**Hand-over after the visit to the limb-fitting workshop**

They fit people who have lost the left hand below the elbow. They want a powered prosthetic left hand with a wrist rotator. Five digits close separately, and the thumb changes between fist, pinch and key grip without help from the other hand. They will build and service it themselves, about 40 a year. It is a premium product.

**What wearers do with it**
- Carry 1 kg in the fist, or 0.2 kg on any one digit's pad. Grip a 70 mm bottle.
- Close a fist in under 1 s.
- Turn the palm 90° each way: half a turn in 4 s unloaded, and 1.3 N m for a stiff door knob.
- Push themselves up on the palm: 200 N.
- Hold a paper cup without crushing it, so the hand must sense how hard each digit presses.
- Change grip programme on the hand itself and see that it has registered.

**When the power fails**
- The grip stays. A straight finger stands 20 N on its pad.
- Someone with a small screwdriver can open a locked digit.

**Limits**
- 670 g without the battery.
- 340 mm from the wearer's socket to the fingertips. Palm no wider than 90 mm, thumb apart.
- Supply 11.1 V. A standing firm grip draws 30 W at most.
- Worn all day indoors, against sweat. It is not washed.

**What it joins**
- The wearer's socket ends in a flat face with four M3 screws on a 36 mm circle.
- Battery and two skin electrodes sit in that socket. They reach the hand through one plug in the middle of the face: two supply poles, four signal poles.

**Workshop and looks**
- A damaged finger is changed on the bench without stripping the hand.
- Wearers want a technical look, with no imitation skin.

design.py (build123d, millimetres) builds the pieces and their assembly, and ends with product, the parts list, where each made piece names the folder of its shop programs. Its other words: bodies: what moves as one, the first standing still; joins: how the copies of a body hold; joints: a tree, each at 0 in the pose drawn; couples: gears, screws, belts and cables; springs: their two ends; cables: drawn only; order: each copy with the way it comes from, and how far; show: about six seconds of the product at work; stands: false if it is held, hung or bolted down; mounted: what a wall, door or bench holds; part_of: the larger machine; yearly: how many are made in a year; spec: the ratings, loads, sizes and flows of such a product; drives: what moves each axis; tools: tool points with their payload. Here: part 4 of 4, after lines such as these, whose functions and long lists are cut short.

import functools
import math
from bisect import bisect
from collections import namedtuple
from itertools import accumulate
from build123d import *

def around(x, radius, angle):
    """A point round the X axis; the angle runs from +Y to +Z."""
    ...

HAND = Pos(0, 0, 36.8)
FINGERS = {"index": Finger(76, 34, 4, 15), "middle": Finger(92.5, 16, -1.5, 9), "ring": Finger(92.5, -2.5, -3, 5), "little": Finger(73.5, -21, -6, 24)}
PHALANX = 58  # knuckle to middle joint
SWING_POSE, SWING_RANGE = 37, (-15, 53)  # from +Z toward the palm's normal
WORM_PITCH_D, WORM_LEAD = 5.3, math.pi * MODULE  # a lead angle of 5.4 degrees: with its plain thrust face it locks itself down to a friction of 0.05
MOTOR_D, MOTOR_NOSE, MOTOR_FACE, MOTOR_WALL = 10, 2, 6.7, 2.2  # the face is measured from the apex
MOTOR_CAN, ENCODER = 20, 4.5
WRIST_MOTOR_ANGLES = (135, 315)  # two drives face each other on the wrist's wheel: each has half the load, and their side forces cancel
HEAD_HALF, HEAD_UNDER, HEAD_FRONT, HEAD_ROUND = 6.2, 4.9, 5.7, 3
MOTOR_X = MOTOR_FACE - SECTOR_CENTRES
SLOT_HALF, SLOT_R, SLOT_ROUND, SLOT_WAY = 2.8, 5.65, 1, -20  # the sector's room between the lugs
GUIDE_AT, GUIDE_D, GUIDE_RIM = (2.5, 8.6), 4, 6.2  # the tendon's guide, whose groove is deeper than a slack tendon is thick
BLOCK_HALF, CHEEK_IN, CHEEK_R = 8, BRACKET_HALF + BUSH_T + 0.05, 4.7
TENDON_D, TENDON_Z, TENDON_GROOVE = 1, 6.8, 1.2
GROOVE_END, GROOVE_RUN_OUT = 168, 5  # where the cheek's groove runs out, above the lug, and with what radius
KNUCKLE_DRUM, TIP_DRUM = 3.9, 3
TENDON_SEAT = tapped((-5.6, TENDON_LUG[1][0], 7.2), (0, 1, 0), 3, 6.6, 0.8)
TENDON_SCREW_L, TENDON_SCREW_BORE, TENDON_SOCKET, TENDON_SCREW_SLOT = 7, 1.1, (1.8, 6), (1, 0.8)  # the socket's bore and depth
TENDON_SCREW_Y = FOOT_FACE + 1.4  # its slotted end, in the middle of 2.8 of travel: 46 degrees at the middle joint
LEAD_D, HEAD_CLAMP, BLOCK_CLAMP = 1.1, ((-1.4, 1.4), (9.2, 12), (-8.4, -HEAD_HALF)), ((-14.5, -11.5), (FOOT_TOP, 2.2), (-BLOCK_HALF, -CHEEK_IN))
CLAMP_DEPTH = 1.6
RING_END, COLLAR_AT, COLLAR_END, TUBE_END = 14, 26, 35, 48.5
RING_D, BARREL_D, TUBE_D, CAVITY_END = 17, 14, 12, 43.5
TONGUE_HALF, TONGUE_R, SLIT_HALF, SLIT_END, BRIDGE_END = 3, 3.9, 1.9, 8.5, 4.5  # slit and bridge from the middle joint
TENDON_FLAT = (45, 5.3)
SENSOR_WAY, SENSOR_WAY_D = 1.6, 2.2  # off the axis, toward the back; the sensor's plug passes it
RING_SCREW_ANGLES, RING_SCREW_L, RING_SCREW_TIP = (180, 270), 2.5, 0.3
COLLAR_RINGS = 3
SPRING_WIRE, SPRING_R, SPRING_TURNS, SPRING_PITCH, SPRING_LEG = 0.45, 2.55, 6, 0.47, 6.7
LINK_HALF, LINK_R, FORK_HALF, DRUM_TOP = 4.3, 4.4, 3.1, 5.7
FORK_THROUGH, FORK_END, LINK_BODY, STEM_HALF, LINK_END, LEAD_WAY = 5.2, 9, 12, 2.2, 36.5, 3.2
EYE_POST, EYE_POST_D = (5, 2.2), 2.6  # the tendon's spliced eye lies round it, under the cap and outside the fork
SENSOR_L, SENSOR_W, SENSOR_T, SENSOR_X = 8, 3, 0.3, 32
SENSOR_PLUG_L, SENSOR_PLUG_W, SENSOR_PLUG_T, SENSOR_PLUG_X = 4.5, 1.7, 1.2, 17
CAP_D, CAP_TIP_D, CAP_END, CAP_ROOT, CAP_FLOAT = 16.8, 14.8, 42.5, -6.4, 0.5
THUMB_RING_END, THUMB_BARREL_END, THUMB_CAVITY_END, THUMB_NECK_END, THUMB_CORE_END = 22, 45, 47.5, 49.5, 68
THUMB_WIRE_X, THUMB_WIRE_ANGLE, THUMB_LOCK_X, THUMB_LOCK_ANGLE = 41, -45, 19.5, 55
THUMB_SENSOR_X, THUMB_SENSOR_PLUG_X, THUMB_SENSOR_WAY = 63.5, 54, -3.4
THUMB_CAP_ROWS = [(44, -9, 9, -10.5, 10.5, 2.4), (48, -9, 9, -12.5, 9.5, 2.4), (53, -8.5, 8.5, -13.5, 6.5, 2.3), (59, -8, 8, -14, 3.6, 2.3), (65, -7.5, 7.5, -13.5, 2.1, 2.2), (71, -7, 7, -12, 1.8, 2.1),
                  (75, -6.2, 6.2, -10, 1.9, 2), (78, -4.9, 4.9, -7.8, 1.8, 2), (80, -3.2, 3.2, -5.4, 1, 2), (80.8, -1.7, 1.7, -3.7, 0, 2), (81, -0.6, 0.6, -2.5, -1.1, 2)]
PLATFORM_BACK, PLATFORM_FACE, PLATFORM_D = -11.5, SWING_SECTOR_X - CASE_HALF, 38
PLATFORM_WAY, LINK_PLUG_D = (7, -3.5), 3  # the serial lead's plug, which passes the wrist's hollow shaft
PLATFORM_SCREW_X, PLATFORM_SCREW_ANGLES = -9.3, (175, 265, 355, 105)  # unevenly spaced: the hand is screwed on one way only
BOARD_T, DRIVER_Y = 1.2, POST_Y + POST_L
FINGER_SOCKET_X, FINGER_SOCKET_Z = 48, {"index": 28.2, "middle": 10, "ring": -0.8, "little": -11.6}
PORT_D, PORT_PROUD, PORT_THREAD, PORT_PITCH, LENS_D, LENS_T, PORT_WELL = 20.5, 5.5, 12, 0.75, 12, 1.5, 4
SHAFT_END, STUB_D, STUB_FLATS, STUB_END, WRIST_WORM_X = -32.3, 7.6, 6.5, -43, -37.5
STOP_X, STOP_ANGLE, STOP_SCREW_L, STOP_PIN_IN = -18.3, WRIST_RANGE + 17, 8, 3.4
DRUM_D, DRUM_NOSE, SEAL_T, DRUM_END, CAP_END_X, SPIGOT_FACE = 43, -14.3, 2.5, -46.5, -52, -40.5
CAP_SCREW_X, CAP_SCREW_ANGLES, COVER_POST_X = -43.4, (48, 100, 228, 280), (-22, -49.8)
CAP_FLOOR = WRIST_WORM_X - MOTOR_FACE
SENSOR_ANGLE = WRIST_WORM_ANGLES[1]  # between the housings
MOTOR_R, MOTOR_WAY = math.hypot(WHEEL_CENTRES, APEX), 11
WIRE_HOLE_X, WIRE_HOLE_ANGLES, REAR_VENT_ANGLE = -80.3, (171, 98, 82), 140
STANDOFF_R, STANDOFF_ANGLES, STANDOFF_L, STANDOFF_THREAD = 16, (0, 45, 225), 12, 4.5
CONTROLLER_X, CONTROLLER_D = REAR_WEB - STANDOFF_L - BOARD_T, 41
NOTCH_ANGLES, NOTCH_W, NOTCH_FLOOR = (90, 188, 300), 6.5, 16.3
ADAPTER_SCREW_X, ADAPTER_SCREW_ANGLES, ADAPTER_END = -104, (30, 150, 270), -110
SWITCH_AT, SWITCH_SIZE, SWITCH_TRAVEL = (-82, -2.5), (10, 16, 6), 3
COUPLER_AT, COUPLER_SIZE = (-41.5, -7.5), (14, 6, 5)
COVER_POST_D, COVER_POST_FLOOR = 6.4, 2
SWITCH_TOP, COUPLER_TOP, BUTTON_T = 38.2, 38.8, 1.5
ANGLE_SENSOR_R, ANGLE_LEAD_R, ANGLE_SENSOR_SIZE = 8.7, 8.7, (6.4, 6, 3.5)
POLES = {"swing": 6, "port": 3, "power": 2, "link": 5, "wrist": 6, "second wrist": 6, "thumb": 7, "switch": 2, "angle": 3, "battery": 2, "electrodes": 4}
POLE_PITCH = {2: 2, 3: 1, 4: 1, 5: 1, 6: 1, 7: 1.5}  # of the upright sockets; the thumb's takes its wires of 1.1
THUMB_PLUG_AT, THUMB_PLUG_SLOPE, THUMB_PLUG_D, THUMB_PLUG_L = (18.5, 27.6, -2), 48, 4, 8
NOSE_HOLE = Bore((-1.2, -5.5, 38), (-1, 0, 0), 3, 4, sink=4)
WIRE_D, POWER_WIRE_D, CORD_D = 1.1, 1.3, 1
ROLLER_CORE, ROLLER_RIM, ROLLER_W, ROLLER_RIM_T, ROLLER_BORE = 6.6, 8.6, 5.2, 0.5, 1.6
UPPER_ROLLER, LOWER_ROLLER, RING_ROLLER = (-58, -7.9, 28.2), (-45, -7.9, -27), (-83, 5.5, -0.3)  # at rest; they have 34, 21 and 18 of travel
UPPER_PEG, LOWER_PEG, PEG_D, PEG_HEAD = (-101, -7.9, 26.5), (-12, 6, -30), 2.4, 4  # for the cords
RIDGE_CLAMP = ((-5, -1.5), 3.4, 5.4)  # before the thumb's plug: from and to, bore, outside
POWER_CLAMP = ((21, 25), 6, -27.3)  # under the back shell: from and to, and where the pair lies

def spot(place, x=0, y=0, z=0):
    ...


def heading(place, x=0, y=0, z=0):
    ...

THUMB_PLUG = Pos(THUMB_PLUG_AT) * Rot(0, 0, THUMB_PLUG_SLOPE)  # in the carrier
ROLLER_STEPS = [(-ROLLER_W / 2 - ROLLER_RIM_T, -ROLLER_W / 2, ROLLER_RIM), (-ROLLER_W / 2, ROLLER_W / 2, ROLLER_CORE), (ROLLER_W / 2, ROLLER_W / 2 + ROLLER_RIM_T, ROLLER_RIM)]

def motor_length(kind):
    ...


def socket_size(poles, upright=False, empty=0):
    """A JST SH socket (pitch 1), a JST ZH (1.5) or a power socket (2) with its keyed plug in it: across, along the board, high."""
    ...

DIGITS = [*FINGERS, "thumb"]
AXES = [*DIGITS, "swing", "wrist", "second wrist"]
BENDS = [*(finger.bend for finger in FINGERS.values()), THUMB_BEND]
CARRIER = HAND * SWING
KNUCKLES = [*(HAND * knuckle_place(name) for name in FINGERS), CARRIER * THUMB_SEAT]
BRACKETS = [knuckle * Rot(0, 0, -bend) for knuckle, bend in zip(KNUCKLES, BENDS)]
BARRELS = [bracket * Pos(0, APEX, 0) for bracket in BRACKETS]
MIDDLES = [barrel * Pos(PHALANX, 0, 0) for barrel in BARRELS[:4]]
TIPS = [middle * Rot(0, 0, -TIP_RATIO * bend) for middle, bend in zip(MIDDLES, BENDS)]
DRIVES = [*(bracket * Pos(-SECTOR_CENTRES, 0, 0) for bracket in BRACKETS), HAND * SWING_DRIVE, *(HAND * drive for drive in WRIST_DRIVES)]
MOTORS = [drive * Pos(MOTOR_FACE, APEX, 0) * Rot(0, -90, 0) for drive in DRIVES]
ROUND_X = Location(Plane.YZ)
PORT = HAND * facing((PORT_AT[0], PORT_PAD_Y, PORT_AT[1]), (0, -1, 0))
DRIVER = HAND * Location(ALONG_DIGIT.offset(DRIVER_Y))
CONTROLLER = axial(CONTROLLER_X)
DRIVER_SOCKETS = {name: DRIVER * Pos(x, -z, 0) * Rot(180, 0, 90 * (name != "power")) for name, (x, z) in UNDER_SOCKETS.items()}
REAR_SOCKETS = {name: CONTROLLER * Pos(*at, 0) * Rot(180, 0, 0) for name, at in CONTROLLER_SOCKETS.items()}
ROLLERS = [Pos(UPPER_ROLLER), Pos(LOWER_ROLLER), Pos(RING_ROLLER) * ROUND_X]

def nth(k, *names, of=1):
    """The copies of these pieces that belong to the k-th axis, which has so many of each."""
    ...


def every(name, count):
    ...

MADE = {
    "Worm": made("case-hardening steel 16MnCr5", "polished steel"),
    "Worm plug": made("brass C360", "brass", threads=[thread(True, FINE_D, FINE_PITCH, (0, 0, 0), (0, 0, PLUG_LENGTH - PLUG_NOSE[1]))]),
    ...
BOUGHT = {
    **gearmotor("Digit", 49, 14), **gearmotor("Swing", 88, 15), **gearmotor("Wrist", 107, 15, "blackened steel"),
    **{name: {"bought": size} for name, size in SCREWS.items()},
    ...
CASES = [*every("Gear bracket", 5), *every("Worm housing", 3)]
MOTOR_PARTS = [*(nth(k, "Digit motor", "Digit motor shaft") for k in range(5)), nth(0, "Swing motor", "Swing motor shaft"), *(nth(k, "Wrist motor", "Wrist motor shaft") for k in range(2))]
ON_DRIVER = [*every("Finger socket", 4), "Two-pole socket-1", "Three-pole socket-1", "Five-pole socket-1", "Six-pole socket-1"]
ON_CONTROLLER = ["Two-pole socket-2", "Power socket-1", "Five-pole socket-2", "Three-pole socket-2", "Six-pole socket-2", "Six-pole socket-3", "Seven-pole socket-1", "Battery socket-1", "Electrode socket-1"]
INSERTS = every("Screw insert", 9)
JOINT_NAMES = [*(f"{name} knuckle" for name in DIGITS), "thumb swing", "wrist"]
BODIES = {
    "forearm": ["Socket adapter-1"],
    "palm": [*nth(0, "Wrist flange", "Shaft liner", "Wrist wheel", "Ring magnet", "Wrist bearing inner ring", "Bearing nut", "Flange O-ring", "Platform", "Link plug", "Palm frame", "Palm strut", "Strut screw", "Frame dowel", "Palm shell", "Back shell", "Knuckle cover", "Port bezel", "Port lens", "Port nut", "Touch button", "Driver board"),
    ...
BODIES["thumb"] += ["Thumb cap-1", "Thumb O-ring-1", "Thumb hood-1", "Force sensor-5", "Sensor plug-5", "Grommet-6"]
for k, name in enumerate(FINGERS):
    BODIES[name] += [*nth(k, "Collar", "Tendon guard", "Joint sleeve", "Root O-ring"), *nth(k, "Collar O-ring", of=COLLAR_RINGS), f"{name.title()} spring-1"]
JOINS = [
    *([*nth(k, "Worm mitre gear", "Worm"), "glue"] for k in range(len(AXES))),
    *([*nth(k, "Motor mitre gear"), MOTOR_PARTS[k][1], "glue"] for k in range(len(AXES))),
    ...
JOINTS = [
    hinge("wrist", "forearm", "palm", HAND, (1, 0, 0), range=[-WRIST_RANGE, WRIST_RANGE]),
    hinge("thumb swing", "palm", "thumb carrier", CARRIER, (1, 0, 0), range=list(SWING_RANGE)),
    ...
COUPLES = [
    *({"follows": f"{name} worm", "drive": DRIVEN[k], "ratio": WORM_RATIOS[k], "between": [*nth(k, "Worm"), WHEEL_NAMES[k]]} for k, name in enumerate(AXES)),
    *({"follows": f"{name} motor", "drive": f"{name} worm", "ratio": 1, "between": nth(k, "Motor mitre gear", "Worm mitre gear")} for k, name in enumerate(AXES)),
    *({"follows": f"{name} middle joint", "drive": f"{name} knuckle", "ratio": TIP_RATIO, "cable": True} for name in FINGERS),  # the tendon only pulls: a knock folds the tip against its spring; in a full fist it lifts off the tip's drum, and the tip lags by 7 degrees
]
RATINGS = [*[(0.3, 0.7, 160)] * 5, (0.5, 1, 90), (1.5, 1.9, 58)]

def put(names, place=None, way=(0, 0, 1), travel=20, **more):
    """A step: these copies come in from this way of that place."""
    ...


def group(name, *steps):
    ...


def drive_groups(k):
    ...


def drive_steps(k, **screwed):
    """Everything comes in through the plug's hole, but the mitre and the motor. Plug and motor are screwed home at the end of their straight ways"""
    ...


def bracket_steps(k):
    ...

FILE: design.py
def barrel_steps(k):
    """The motor's two leads go ahead of it, and out through the barrel's exit and its end, plugs and all."""
    barrel = BARRELS[k]
    return [put(f"@{DIGITS[k]} barrel", barrel, (1, 0, 0), 45), *(put(screw, barrel, around(0, 1, a), 10) for screw, a in zip(nth(k, "Ring screw", of=2), RING_SCREW_ANGLES)),
            put(nth(k, "Motor lock screw"), barrel, around(0, 1, 180 if k < 4 else THUMB_LOCK_ANGLE), 10)]


SECTOR_WAY = (math.cos(math.radians(SLOT_WAY)), math.sin(math.radians(SLOT_WAY)), 0)


def finger_groups(k, name):
    barrel, tip, ahead = BARRELS[k], TIPS[k], (1, 0, 0)
    return [*drive_groups(k),
            group(f"{name} block", put(nth(k, "Knuckle block")), put(nth(k, "Tendon screw"), KNUCKLES[k], (0, -1, 0)), put(nth(k, "Sector"), KNUCKLES[k], (0, 1, 0))),
            group(f"{name} collar", put(nth(k, "Collar")), *(put(ring, barrel, ahead) for ring in nth(k, "Collar O-ring", of=COLLAR_RINGS))),
            group(f"{name} barrel", put(nth(k, "Finger barrel")), put(nth(k, "Root O-ring"), barrel, (-1, 0, 0)), put(f"{name.title()} spring-1", barrel, (0, -1, 0)), put(nth(k, "Joint sleeve"), barrel)),
            group(f"{name} link", put(nth(k, "Tip link")), put(nth(k, "Force sensor", "Sensor plug"), tip, (0, -1, 0))),
            group(name, *bracket_steps(k), put(f"@{name} block", BRACKETS[k], SECTOR_WAY, 40), put(nth(k, "Knuckle spindle"), barrel), *barrel_steps(k),
                  put(f"@{name} collar", barrel, ahead, 45), put(f"@{name} link", tip, ahead), put(nth(k, "Middle pin"), tip), put(nth(k, "Tendon guard"), barrel, (0, 1, 1)),
                  put(nth(k, "Finger cap"), tip, ahead, 50), put(nth(k, "Cap washer"), tip, ahead), put(nth(k, "Cap screw"), tip, ahead))]


AHEAD, BEHIND, BACK, FRONT, UP, DOWN = (1, 0, 0), (-1, 0, 0), (0, 1, 0), (0, -1, 0), (0, 0, 1), (0, 0, -1)
ORDER = [
    *(step for k, name in enumerate(FINGERS) for step in finger_groups(k, name)),
    *(step for k in range(4, len(AXES)) for step in drive_groups(k)),
    group("thumb drive", *bracket_steps(4), put("Thumb hood-1", BRACKETS[4], BACK)),
    group("thumb barrel", put("Thumb barrel-1"), put("Thumb O-ring-1", BARRELS[4], BEHIND), put(["Force sensor-5", "Sensor plug-5"], BARRELS[4], FRONT)),
    group("carrier", put("Thumb carrier-1"), put("Carrier pin-1", CARRIER, AHEAD), put("Carrier spigot-1", CARRIER, BEHIND), put("Sector-6", CARRIER, BEHIND), put("Shim ring-1", CARRIER, BEHIND), put("Sector-5", KNUCKLES[4], BACK)),
    group("platform", put("Platform-1"), put(["Swing bush-1", "Dowel-1", "Link plug-1", "Palm strut-1"], HAND, AHEAD), put("Worm housing-1", HAND, AHEAD), put(every("Housing screw", 2), HAND, AHEAD), *drive_steps(5)[:1]),
    group("port", put("Port bezel-1"), put("Touch button-1", PORT), put("Grommet-4", PORT, DOWN), put("Grommet-3", PORT, DOWN), put("Port lens-1", PORT)),
    group("palm shell", put("Palm shell-1"), put(INSERTS[:3], HAND, BACK), put(INSERTS[3:7], HAND, FRONT), put("@port", PORT), put("Port nut-1", PORT, DOWN)),
    group("back shell", put("Back shell-1"), put("Stud insert-2", HAND, DOWN), put("Stud-2", HAND, DOWN)),
    group("thumb cover", put("Thumb cover-1"), put(INSERTS[7:], CARRIER, FRONT)),
    group("driver", put("Driver board-1"), put(ON_DRIVER[:4], DRIVER), put(ON_DRIVER[4:], DRIVER, DOWN)),
    group("hand", put("Palm frame-1"), put(["Swing bush-2", "Frame dowel-1"], HAND, BEHIND, 60), put("@carrier", HAND, BEHIND, 60), put("@platform", HAND, BEHIND, 30), put(every("Frame screw", 2), HAND, BEHIND), put("Strut screw-1", HAND, AHEAD),
          *drive_steps(5, lead=WORM_LEAD, at=spot(DRIVES[5]))[1:-1], {"put": ["@swing motor"], "path": [(6, 0, 0), (0, 30, -6)]},
          put("@palm shell", HAND, (0.5, -1, -0.3), 50), put(every("Palm shell screw", 3), HAND, BACK), {"put": ["@thumb drive"], "path": [heading(BRACKETS[4], *(-2.5 * v for v in SECTOR_WAY)), heading(BRACKETS[4], -11, 28)]},
          put("Knuckle spindle-5", KNUCKLES[4]), *barrel_steps(4), put("Grommet-6", BARRELS[4], around(0, 1, THUMB_WIRE_ANGLE)), put("Thumb cap-1", BARRELS[4], AHEAD, 40),
          put("@thumb cover", CARRIER, BACK, 60), put(every("Thumb cover screw", 2), CARRIER, FRONT, 50), put("Thumb plug-1", CARRIER * THUMB_PLUG, BACK),
          put("Knuckle cover-1", HAND, FRONT), put(every("Knuckle cover screw", 4), HAND, FRONT),
          *(step for k, name in enumerate(FINGERS) for step in (put(f"@{name}", KNUCKLES[k], AHEAD, 40), put(nth(k, "Block screw", of=2), HAND, BACK))),  # a finger changes with only the back shell off
          put(every("Driver standoff", 3), HAND, BACK), put("@driver", HAND, BACK), put("@back shell", HAND, BACK, 40), put(every("Back shell screw", 3), HAND, BACK)),
    group("drum", put("Wrist drum-1"), put(nth(0, "Wrist bearing inner ring", "Wrist bearing outer ring"), HAND, BEHIND, 30), put("Bearing clamp-1", HAND, BEHIND, 30), put("Wrist seal-1", HAND, AHEAD), put("Drum O-ring-1", HAND, BEHIND)),
    group("rotator", put("Wrist flange-1"), put("Flange O-ring-1", HAND, AHEAD), put("Shaft liner-1", HAND, BEHIND), put("Dowel-4", HAND, around(0, 1, STOP_ANGLE)), put("Dowel-5", HAND, around(0, 1, -STOP_ANGLE)),
          put("@drum", HAND, BEHIND, 40), put("Stop screw-1", HAND, BACK), put("Bearing nut-1", HAND, BEHIND, 30)),
    *(group(f"{AXES[k]} drive", put(CASES[k]), *drive_steps(k)[:-1]) for k in (6, 7)),
    group("wrist gearing", put("@wrist drive"), put("Wrist wheel-1", DRIVES[6], UP), put("@second wrist drive", DRIVES[6], UP)),  # a throated wheel takes its worms from the side
    group("controller", put("Controller board-1"), put(ON_CONTROLLER, CONTROLLER, DOWN)),
    group("adapter", put("Socket adapter-1"), put("Supply socket-1", HAND, BEHIND)),
    group("upper cover", put("Upper cover-1"), put(["Switch case-1", "Switch slider-1"], HAND), put(["Wire coupler-1", "Stud insert-1"], HAND), put("Stud-1", HAND)),
    put("Drum cap-1"), put(["Dowel-2", "Dowel-3", "Angle sensor-1"], HAND, AHEAD), put("Grommet-5", HAND, BEHIND),
    # The wheel stands level with its worms on a setting sleeve, which reaches through the cap, until the shaft is bonded into it.
    put("@wrist gearing", HAND, AHEAD, 50), put(every("Housing screw", 6)[2:], HAND, AHEAD),
    put("@rotator", HAND, AHEAD), put("Ring magnet-1", HAND, BEHIND),
    *(put(f"Drum screw-{k + 1}", HAND, around(0, 1, a)) for k, a in enumerate(CAP_SCREW_ANGLES)),
    put(every("Spacer", 8), HAND, BEHIND), put("Motor cage-1", HAND, BEHIND, 30), put("Rear frame-1", HAND, BEHIND, 30), put("Rear O-ring-1", HAND, BEHIND, 40), put(every("Tie screw", 8), HAND, BEHIND, 60),
    # The wrist's motors go in from behind, nose first, through rear frame, cage and cap. Their encoders and leads stay behind the web, and pass no hole.
    *(put(f"@{AXES[k]} motor", HAND, BEHIND, 70) for k in (6, 7)),
    *(put(bush, HAND, around(0, 1, a)) for bush, a in zip(["Wire guide-1", *every("Grommet", 2)], WIRE_HOLE_ANGLES)),
    put(every("Controller standoff", 3), HAND, BEHIND, 40), put("Retractor roller-3", HAND, BEHIND, 40), put("Forearm shell-1", HAND, BEHIND, 30),
    put("@hand", HAND, AHEAD), *(put(f"Platform screw-{k + 1}", HAND, around(0, 1, a)) for k, a in enumerate(PLATFORM_SCREW_ANGLES)),
    put("Retractor roller-1", HAND, UP), put("Retractor roller-2", HAND, DOWN),
    put("@upper cover", HAND, UP, 30), put(nth(0, "Cover screw", of=2), HAND, UP, 30), put("Lower cover-1", HAND, DOWN, 30), put(nth(1, "Cover screw", of=2), HAND, DOWN, 30),
    # Every lead now hangs out of the tube. The controller goes in past them, they are plugged into its back, and the adapter closes the tube.
    put("@controller", HAND, BEHIND, 30), put(every("Board screw", 3), HAND, BEHIND), put("@adapter", HAND, BEHIND), *(put(f"Adapter screw-{k + 1}", HAND, around(0, 1, a)) for k, a in enumerate(ADAPTER_SCREW_ANGLES)),
]


# ---------------------------------------------------------------- cables
def cable(d, finish, *stretches):
    """Each stretch is a body, a place on it, and points in that place."""
    points = [(body, Vector(spot(place, *p))) for body, place, *run in stretches for p in run]
    legs = [(b - a).normalized() for (_, a), (_, b) in zip(points, points[1:])]
    ways = [legs[0], *((a + b).normalized() for a, b in zip(legs, legs[1:])), legs[-1]]
    return {"d": d, "finish": finish, "through": [[body, tuple(at), tuple(way)] for (body, at), way in zip(points, ways)]}


def wound(r, angles, z, centre=(0, 0)):
    return [(centre[0] + r * math.cos(math.radians(a)), centre[1] + r * math.sin(math.radians(a)), z) for a in angles]


def from_socket(body, place, name, pin=0.0):
    """The first stretch of a lead, straight out of an upright socket."""
    top = socket_size(POLES[name], True)[2]
    return body, place[name], (pin, 0, top), (pin, 0, top + 0.6)


def from_controller(name, notch, lane, pin=0.0, arch=-100):
    """A lead's way from its socket on the controller's back, in an arch to a notch of the rim, and through that. lane: radius and side in the notch."""
    start = from_socket("forearm", REAR_SOCKETS, name, pin)
    _, y0, z0 = spot(HAND.inverse() * start[1], pin)
    _, y1, z1 = spot(Rot(NOTCH_ANGLES[notch], 0, 0), 0, *lane)
    return start, ("forearm", HAND, (arch, (y0 + y1) / 2, (z0 + z1) / 2), (-96.5, y1, z1), (CONTROLLER_X, y1, z1), (CONTROLLER_X + BOARD_T + 0.5, y1, z1))


def backward(stretch):
    return *stretch[:2], *stretch[:1:-1]


BLACK, BLUE, CORD = "black rubber", "#14407e rubber", "#d8d8d8 fabric"
MOTOR_END, SENSOR_PLUG_Y = MOTOR_X + motor_length("Digit"), -STEM_HALF - SENSOR_PLUG_T / 2


def sensor_tail(body, place, plug_x, sensor_x):
    return cable(0.5, BLACK, (body, place, (plug_x + SENSOR_PLUG_L / 2, SENSOR_PLUG_Y, 0), (sensor_x - SENSOR_L / 2 - 1.5, -2.5, 0), (sensor_x - SENSOR_L / 2, -2.45, 0)))

def finger_cables(k, name):
    """The tendon, the motor's lead with its bend beside the knuckle, and the force sensor's lead on both sides of its plug."""
    tip, half, z, (seat_x, _, seat_z) = f"{name} tip", TENDON_D / 2, FINGER_SOCKET_Z[name], TENDON_SEAT.at
    eye = wound(EYE_POST_D / 2 + half, range(-30, 200, 45), LINK_HALF + 0.6, EYE_POST)
    block_y, block_z, head_z, beside = BLOCK_CLAMP[1][1] - CLAMP_DEPTH + LEAD_D / 2, sum(BLOCK_CLAMP[2]) / 2, HEAD_CLAMP[2][0] + CLAMP_DEPTH - LEAD_D / 2, -BLOCK_HALF - 0.65
    return [
        cable(TENDON_D, CORD, ("palm", KNUCKLES[k], *((seat_x, TENDON_SCREW_Y + y, seat_z) for y in (TENDON_SCREW_SLOT[1] + 0.5, TENDON_SCREW_L - 1, TENDON_SCREW_L)), *wound(KNUCKLE_DRUM + half, (GROOVE_END,), TENDON_Z)),
              (name, BRACKETS[k], *wound(KNUCKLE_DRUM + half, (150,), TENDON_Z), *wound(GUIDE_D / 2 + half + 0.05, (150, 120, 90), TENDON_Z, GUIDE_AT)),
              (name, BARRELS[k], (HEAD_FRONT + 1, 0, 7.1), (RING_END, 0, 7.1), (COLLAR_AT - 4, 0, 6.6), (COLLAR_END, 0, 6.6), (TENDON_FLAT[0], 0, 6.55), (TUBE_END, -1, 5.9), (PHALANX - 6, -2, 5.2)),
              (tip, TIPS[k], *wound(TIP_DRUM + half, (-80, -55, -30), LINK_HALF + 0.6), *eye, *wound(TIP_DRUM + half, (-5,), LINK_HALF + 0.6))),
        cable(LEAD_D, BLACK, ("palm", HAND, (FINGER_SOCKET_X + 3, DRIVER_Y + 2.7, z), (FINGER_SOCKET_X + 3.6, DRIVER_Y + 2.7, z), *LEAD_WAYS[name]),
              ("palm", KNUCKLES[k], *((x, block_y, block_z) for x in (BLOCK_CLAMP[0][0] - 0.5, BLOCK_CLAMP[0][1] + 0.5)), (-5.6, 0.6, beside)),
              (name, BRACKETS[k], (-1.3, 1.6, beside), (0, 5.3, beside), *((0, y, head_z) for y in (HEAD_CLAMP[1][0] - 0.3, HEAD_CLAMP[1][1] + 0.3)), (0, 15, -7), (0.1, 17.1, -5.6), (0.8, 17.9, -3.2), (2.8, 18.1, -0.7)),
              (name, BARRELS[k], (HEAD_FRONT, 7.15, 0), (RING_END, 7.15, 0), (COLLAR_AT - 4, 6.62, 0), (COLLAR_END, 6.6, 0), *wound(3.4, (90, 45, 0, -45, -90), 0, (MOTOR_END + 1.6, 3.2)), (MOTOR_END, -0.2, 0))),
        cable(0.5, BLACK, (name, BARRELS[k], (MOTOR_END, SENSOR_WAY, 1.2), (CAVITY_END - 2, SENSOR_WAY, 1), (CAVITY_END + 1.5, SENSOR_WAY, 0), (PHALANX - SLIT_END, SENSOR_WAY, 0), (PHALANX - 5, -1, 0), (PHALANX - 1.5, -3.2, 0)),
              (tip, TIPS[k], (3, -3.2, 0), (FORK_END, SENSOR_PLUG_Y, 0), (SENSOR_PLUG_X - SENSOR_PLUG_L / 2, SENSOR_PLUG_Y, 0))),
        sensor_tail(tip, TIPS[k], SENSOR_PLUG_X, SENSOR_X),
    ]


# Each finger's lead from its socket to the clamp on its block
LEAD_WAYS = {"index": [(54.6, 11.4, 28), (56, 7.5, 27.5), (56.6, 2.5, 27), (58.8, -0.4, 26.4)], "middle": [(58, 11.5, 10), (70, 1, 9.9), (74.5, -0.8, 9.8)],
             "ring": [(58, 11.5, -2), (70, 1, -7), (74.5, -0.8, -8.1)], "little": [(54.6, 12, -13.5), (55, 9, -20.5), (52.8, 5, -25.5), (52.8, 1.2, -26), (55.2, -0.9, -25.9)]}


# The thumb's seven wires lie six round one on its ridge.
BUNDLE = [(0, 0), *((1.15 * math.cos(math.radians(a)), 1.15 * math.sin(math.radians(a))) for a in range(30, 360, 60))]
RIDGE = (12.5, 22, -2.5)


def on_ridge(k):
    (rise, side), (x, y, z) = BUNDLE[k], RIDGE
    return [("thumb carrier", CARRIER, (x - 0.7 * rise, y + 0.7 * rise, z + side)), ("thumb carrier", CARRIER * THUMB_PLUG, (RIDGE_CLAMP[0][0] - 0.5, rise, side), (0, rise, side))]


def fold(roller, wire_d, z):
    """A wire's way under a cover: from the far side round the front post, back to the roller."""
    return [*wound((COVER_POST_D + wire_d) / 2, range(110, -91, -25), z, (COVER_POST_X[0], 0)), *wound((ROLLER_CORE + wire_d) / 2, range(90, 271, 30), z, roller[:2])]


def retractor(roller, turn, *onward):
    """An elastic cord: a loop through the roller, knotted at this angle beside it, and its way on to its peg."""
    rim, side = ROLLER_RIM / 2 + 0.3, ROLLER_STEPS[-1][1] + CORD_D / 2 + 0.05
    loop = [(rim + 2, 0, 0.5), (rim, 0, side), (0.9, 0, side), (0.2, 0, side - 0.7), (0.2, 0, 0.7 - side), (0.9, 0, -side), (rim, 0, -side), (rim + 2, 0, -0.5)]
    return cable(CORD_D, CORD, ("forearm", HAND * roller * Rot(0, 0, turn), *loop), ("forearm", HAND, *onward))


def drum_wire(k, strand):
    """One of the three that leave the rear ring and slide over the drum. They are staked in the controller's notch, and the roller in the ring feeds the 18 mm that wrist and swing draw."""
    hole, step = WIRE_HOLE_ANGLES[0], k - 1
    loop = [(-86.6 + 1.15 * step, -15.5 + 0.8 * step, -3.8), *(spot(ROLLERS[2], *p) for p in [(-14, -3.9, 1.15 * step), *wound((ROLLER_CORE + WIRE_D) / 2, range(-90, 91, 30), 1.15 * step), (-12, 3.6, 0.8 + 1.15 * step)])]
    run = [(WIRE_HOLE_X + 1.15 * step - 0.4, 17, hole), (WIRE_HOLE_X + 1.15 * step, 21, hole), (WIRE_HOLE_X + 1.15 * step, 24, hole), (-78.5 + step, 27, 161 + 2 * step), (-72, 26, 143 + 4 * step), (-60, 25, 131 + 5 * step),
           (-40, 23.5, 124 + 3.2 * step), (-22, 25, 122 + 2.8 * step), (-5, 27.5, 116 + 2.6 * step)]
    return cable(WIRE_D, BLUE, *from_controller("thumb", 1, (18.6 + 1.2 * step, 0), -POLE_PITCH[7] * (3 - k), -100.2 + 0.6 * k), ("forearm", HAND, *loop, *(around(*p) for p in run)), *on_ridge(strand))


def cover_wire(k, strand):
    """One of the four that run under the upper cover: as far as the coupler, and on from it, with the fold that feeds the 65 mm that wrist and swing draw."""
    step = k - 1.5
    x, y, z, level = COUPLER_AT[0], COUPLER_AT[1] + 1.25 * step, COUPLER_TOP - 3.5, UPPER_ROLLER[2] + 1.25 * step
    hole = Vector(around(WIRE_HOLE_X, 22.5, WIRE_HOLE_ANGLES[1])) + (0.7 * (-1) ** k, 0.7 * (-1) ** (k // 2 + 1), 0)
    nose, out = Vector(NOSE_HOLE.at) + (0, 0.6 * (-1) ** (k + 1), 0), UPPER_ROLLER[1] - (ROLLER_CORE + WIRE_D) / 2
    across_cover = [(x + 8, y, z), (x + 11 - 0.6 * step, y + 1.5, z - 0.6 + 0.3 * step), (x + 13 - 0.9 * step, -1, z - 2.5 + 0.9 * step), (x + 15.3, 2.3, level + 1.5)]
    onward = [(-17, out, level + 3.5), (-4, out - 1, level + 3.5)] if k < 2 else [(-18, out + 1.5, level + 3.5), (-10, nose.Y - 0.8, 36.3), tuple(nose - (3, 0, 0)), tuple(nose + (0.8, 0, 0)), (6, nose.Y - 2.5, 35)]
    lane = (17.6 + 1.3 * (k % 2), 1.9 - 1.2 * (k // 2))
    return [cable(WIRE_D, BLUE, *from_controller("thumb", 0, lane, POLE_PITCH[7] * k, -99 - 1.2 * (k % 2)),
                  ("forearm", HAND, (hole.X - 3.5, hole.Y + 0.6, lane[0] - 0.6), tuple(hole - (0, 0, 1.6)), tuple(hole + (0, 0, 1.5)), (-76, y + 4, 29), (-69, y + 1, z - 1), (-62, y, z), (x - 8, y, z), (x - 7, y, z))),
            cable(WIRE_D, BLUE, ("forearm", HAND, (x + 7, y, z), *across_cover, *fold(UPPER_ROLLER, WIRE_D, level), (-28, out, level + 0.5), *onward), *on_ridge(strand))]


def power_wire(side):
    """Under the drum, with the fold that feeds the 38 mm that the wrist draws, past the lower stud, through its clamp, and into the hand behind the little finger."""
    s, (span, y, z) = POWER_WIRE_D / 2 * side, POWER_CLAMP
    level = LOWER_ROLLER[2] + s
    return cable(POWER_WIRE_D, BLACK, *from_controller("power", 2, (19.5, s - 0.9), side, -100.2),
                 ("forearm", HAND, (-85.5, 4.5 + s, -18 + s / 2), (-82, 1.2 + s, -14), (-78, s - 0.5, -9.5), (-72, s - 0.5, -9), (-63, s, -11), (-58, s + 1, -17), (-56.5, s + 3, -23.5), (-52.5, 5.5 + s / 2, level), (-44, 5.5, level),
                  *fold(LOWER_ROLLER, POWER_WIRE_D, level), (-24, LOWER_ROLLER[1] - (ROLLER_CORE + POWER_WIRE_D) / 2, level), (-5, s - 9.5, -28)),
                 ("palm", HAND, (6, s - 8.7, -27.5), (14, s + 1, -27.5), *((x, y + s, z) for x in (span[0] - 1, span[1] + 0.5)), (31, s + 3.5, -29), (44, s - 7, -31.5), (62, s - 7, -34), (76, -5 + s, -34), (82 - s, 0, -34), (77, 5 - s, -33.5), (70, 5 - s, -31.3), (62, 5 - s, -28), (55, 2 - s, -22.5),
                  (49, -0.5 - s, -16), (42, -2.2 - s, -15.5)), backward(from_socket("palm", DRIVER_SOCKETS, "power", -side)))


def supply_lead(d, finish, name, pin, cup, turn):
    """From a solder cup of the supply socket to the controller. Its loop lets the adapter stand 25 mm out of the tube while it is plugged."""
    loop = [around(-104.5 + 0.01 * abs(a), 9.5 + pin, turn + a) for a in (-150, -110, -70, -30)]
    return cable(d, finish, ("forearm", HAND, around(ADAPTER_END + 6, 2, cup), around(ADAPTER_END + 7, 3, cup), *loop), backward(from_socket("forearm", REAR_SOCKETS, name, pin)))


def encoder_side(k, angle):
    """The first point of a wrist motor's lead outside it, and then where the lead leaves the motor."""
    x = CAP_FLOOR - motor_length("Wrist") + ENCODER / 2
    return [tuple(Vector(around(x, MOTOR_R, WRIST_MOTOR_ANGLES[k])) + around(0, r, angle)) for r in (6, MOTOR_D / 2 - 0.2)]


# Rails. VBAT: 11.1 V, 7 A at most, from the battery in the wearer's socket through the supply socket, a 7 A fuse and the slide switch, which cuts every drive.
#   3.3 V, 0.15 A: one step-down converter (AP63203) on each board, which loses 0.1 W. Each bridge (DRV8848) limits its motor's current by its shunt: 0.81 A in a digit, 0.74 A in the swing, 0.5 A in the wrist.
#   Each shunt reaches its processor through 4k7 and 22 nF. The worms hold without power, so there are no brakes, and a drive that has stood at its limit for 0.3 s is switched off;
#   should that fail, a resettable fuse (0.35 A held) in the lead of each digit's motor and the swing's opens before the winding overheats.
# Controller board: the wrist's two motors (bridge U2 A and B, each with inputs of its own; two wrist leads, each with its encoder); thumb motor, encoder and force sensor (bridge U3 B; seven
#   blue wires, coupler, thumb plug); wrist angle sensor (analogue input; its lead); serial link to the driver board (through the hollow shaft and the link plug);
#   two active electrodes (analogue inputs behind RC filters; electrode lead and supply socket, with their own 3.3 V and ground, apart from the battery's pair).
# Driver board, fed by the black pair (4 A at most): index and middle (U2), ring and little (U3), each with encoder and force sensor on one lead;
#   swing motor and encoder (U4 A; swing lead); touch button and its LED (port lead). The link's ground has 680 ohm in it and its signals 2k2 each:
#   no motor current returns that way, and if the black return breaks, the hand stops with 25 mA in the link.
# A digit's lead is flat, 1.6 x 1.1 with seven cores of AWG 32; its d is its thickness. It, the controller's ends of the hand's and the battery's power pairs and the single wires through the rear ring come with their contacts crimped on:
#   these pass the holes one by one, and click into their plugs afterwards. All other plugs pass their holes whole.
# Tendons are hollow-braided Vectran, which doesn't creep, good for 1200 N, and for 850 at their ends: a spliced eye on the tip link's post, and a potted end in the hollow screw.
#   Holding 3.4 N m takes 240 N with the finger straight, 330 in a pinch and 410 at 60 degrees. To take out a twist after setting, the eye is lifted off its post.
CABLES = [
    *(one for k, name in enumerate(FINGERS) for one in finger_cables(k, name)),
    *(drum_wire(k, strand) for k, strand in enumerate((1, 2, 3))),
    *(one for k, strand in enumerate((0, 4, 6, 5)) for one in cover_wire(k, strand)),
    cable(1.1, BLACK, ("thumb carrier", CARRIER * THUMB_PLUG, (THUMB_PLUG_L, 0, 0), (THUMB_PLUG_L + 3, 0, 0)), ("thumb carrier", CARRIER, (36.5, 44.5, -2.8)),  # a turn behind the motor gives the 13 mm that the thumb draws
          ("thumb", BARRELS[4], around(11, 11.8, -22), around(21, 11, -35), *(around(x, r, THUMB_WIRE_ANGLE) for x, r in ((31, 9.3), (THUMB_WIRE_X - 3.5, 9.4), (THUMB_WIRE_X - 0.5, 7.8), (THUMB_WIRE_X, 5))),
           *(around(THUMB_WIRE_X + 0.7 * k, 3.3, THUMB_WIRE_ANGLE + 45 * k) for k in range(1, 8)), around(44.5, 1.5, -45), (41, 0, 0), (MOTOR_END, 0, 0))),
    cable(0.5, BLACK, ("thumb", BARRELS[4], (MOTOR_END, -4.3, 0), (THUMB_CAVITY_END - 2.5, -4.4, 0), (THUMB_CAVITY_END + 0.5, THUMB_SENSOR_WAY, 0), (THUMB_SENSOR_PLUG_X - SENSOR_PLUG_L / 2, SENSOR_PLUG_Y, 0))),
    sensor_tail("thumb", BARRELS[4], THUMB_SENSOR_PLUG_X, THUMB_SENSOR_X),
    *(power_wire(side) for side in (-1, 1)),
    retractor(ROLLERS[0], 180, *wound((PEG_D + CORD_D) / 2, range(90, 361, 45), UPPER_PEG[2] + 1.6, UPPER_PEG)),
    retractor(ROLLERS[1], 170, *wound((COVER_POST_D + CORD_D) / 2, range(210, 89, -30), LOWER_PEG[2] - 1.6, (COVER_POST_X[1], 0)), (-26, 6.5, LOWER_PEG[2] - 1.6), *wound((PEG_D + CORD_D) / 2, range(90, -181, -45), LOWER_PEG[2] - 1.6, LOWER_PEG)),
    retractor(ROLLERS[2], -15, *(spot(ROUND_X, *p) for a, turns in zip(STANDOFF_ANGLES, (range(-120, 31, 30), range(30, 301, 45))) for p in wound(3.45, turns, RING_ROLLER[0], around(0, STANDOFF_R, a)[1:]))),
    *(cable(1.3, BLACK, *from_controller("switch", 0, (18.4, -1.6 - 0.7 * side), side, -100.2),
            ("forearm", HAND, (WIRE_HOLE_X - 3.5, 2.6 + 0.7 * side, 18), (WIRE_HOLE_X - 0.2, 2.9 + 0.75 * side, 20.6), (WIRE_HOLE_X, 3.3 + 0.75 * side, 24), (WIRE_HOLE_X, 3.3 + side, SWITCH_TOP - SWITCH_SIZE[2]))) for side in (-1, 1)),
    *(supply_lead(1.3, BLACK, "battery", side, 230 - 25 * side, 30) for side in (-1, 1)),
    supply_lead(1.1, BLUE, "electrodes", 0, 50, 230),
    cable(1.1, BLACK, *from_controller("wrist", 1, (17.8, -1.7), arch=-98.4), ("forearm", HAND, (-85.5, -18.3, 3), *encoder_side(0, 205))),
    cable(1.1, BLACK, *from_controller("second wrist", 2, (18.4, 1.9)), ("forearm", HAND, (-86.8, 13.8, -13.5), (-84.5, 16.5, -10.5), *encoder_side(1, 15))),
    cable(1.1, BLUE, *from_controller("angle", 1, (18.4, 1.9)), ("forearm", HAND, (-84.5, -16.5, -6), (-81, -11, -6.5), (-77, -5, -6.5), (-62, 0, -6.5), *(around(x, ANGLE_LEAD_R, SENSOR_ANGLE) for x in (CAP_END_X, CAP_FLOOR)))),
    cable(1.3, BLUE, *from_controller("link", 2, (17.4, -1.2)), ("forearm", HAND, (-86.5, 4.5, -14), (-84, 2, -9.5), (-79, 1.5, -6.3), (-73, 0.8, -2.5), (-66, 0, 0), (-52, 0, 0), (-50, 0, 0)),  # a turn in the flange lets the hand stand 25 mm off it
          ("palm", HAND, (STUB_END + 1, 0, 0), (-30, 0, 0), (-26.5, 0, 0), *(around(-23 + 0.02 * a, 5, a - 20) for a in range(0, 301, 60)), (PLATFORM_BACK - 2, 6.4, -3.7), (PLATFORM_BACK, *PLATFORM_WAY))),
    cable(1.3, BLUE, ("palm", HAND, (PLATFORM_FACE, *PLATFORM_WAY), (-3.5, *PLATFORM_WAY), (5, 4, -4.5), (12, -0.5, -4)), backward(from_socket("palm", DRIVER_SOCKETS, "link"))),
    cable(1.1, BLACK, ("palm", MOTORS[5], (0, 0, -motor_length("Swing")), (0, 0, -motor_length("Swing") - 1)), ("palm", HAND, (52, 0.5, 7), (52, -2.5, 2.5), (48.6, -0.8, -0.6)), backward(from_socket("palm", DRIVER_SOCKETS, "swing"))),
    *(cable(0.8, BLACK, ("palm", PORT, *((-pin, 0, z) for z in (PORT_PROUD - PORT_WELL, -5.2, -6.5))), ("palm", HAND, (66.3, -5, 6.8 + pin), (65, -1.6, 5.8 + pin), (61.5, -0.5, 3.5 + pin), (53, -0.5, -5 + pin), (49, 0.2, -9.3 + pin)), backward(from_socket("palm", DRIVER_SOCKETS, "port", pin))) for pin in (-1, 0, 1)),
]

OPEN = {f"{name} knuckle": -bend for name, bend in zip(DIGITS, BENDS)}
product = {
    "name": "Powered prosthetic hand with wrist rotator",
    "yearly": 40,
    "pieces": {**{name: {"folder": name.lower().replace(" ", "_"), **piece} for name, piece in MADE.items()}, **BOUGHT},
    "bodies": BODIES,
    "joins": JOINS,
    "joints": JOINTS,
    "couples": COUPLES,
    "drives": [{"joint": joint, "by": parts, "rated": rated, "peak": peak, "speed": speed} for joint, parts, (rated, peak, speed) in zip(JOINT_NAMES, MOTOR_PARTS, RATINGS)],  # the wrist's rating is that of both its motors
    "tools": [{"on": "Palm shell-1", "at": spot(HAND, 75, -45, 5), "payload_kg": 1},  # a kilogram in the fist, or a fifth of it on each digit's pad
              *({"on": f"Finger cap-{k + 1}", "at": spot(tip, SENSOR_X, -CAP_TIP_D / 2), "payload_kg": 0.2} for k, tip in enumerate(TIPS)),
              {"on": "Thumb cap-1", "at": spot(BARRELS[4], THUMB_CAP_ROWS[4][0], THUMB_CAP_ROWS[4][3]), "payload_kg": 0.2}],
    "springs": [{"copy": f"{name.title()} spring-1", "from": [name, spot(MIDDLES[k], -SPRING_LEG, SPRING_R, -SPRING_TURNS * SPRING_PITCH / 2)], "to": [f"{name} tip", spot(TIPS[k], SPRING_LEG, SPRING_R, SPRING_TURNS * SPRING_PITCH / 2)]} for k, name in enumerate(FINGERS)],
    "cables": CABLES,
    "order": ORDER,
    "show": [{"move": {**OPEN, "thumb swing": SWING_RANGE[0]}, "seconds": 0.7}, {"move": {"thumb swing": 36}, "seconds": 0.8},
             {"move": {"index knuckle": 31, "middle knuckle": 45, "ring knuckle": 75, "little knuckle": 56, "thumb knuckle": -11}, "seconds": 0.9},
             {"move": {"wrist": -90}, "seconds": 2}, {"move": dict.fromkeys(JOINT_NAMES, 0), "seconds": 2}],
    "stands": False,
    "mounted": ["Socket adapter-1"],
    "part_of": "forearm prosthesis, whose socket holds the battery and the electrodes",
    "spec": {"grams": 670, "volts": 11.1, "watts": 30},
}
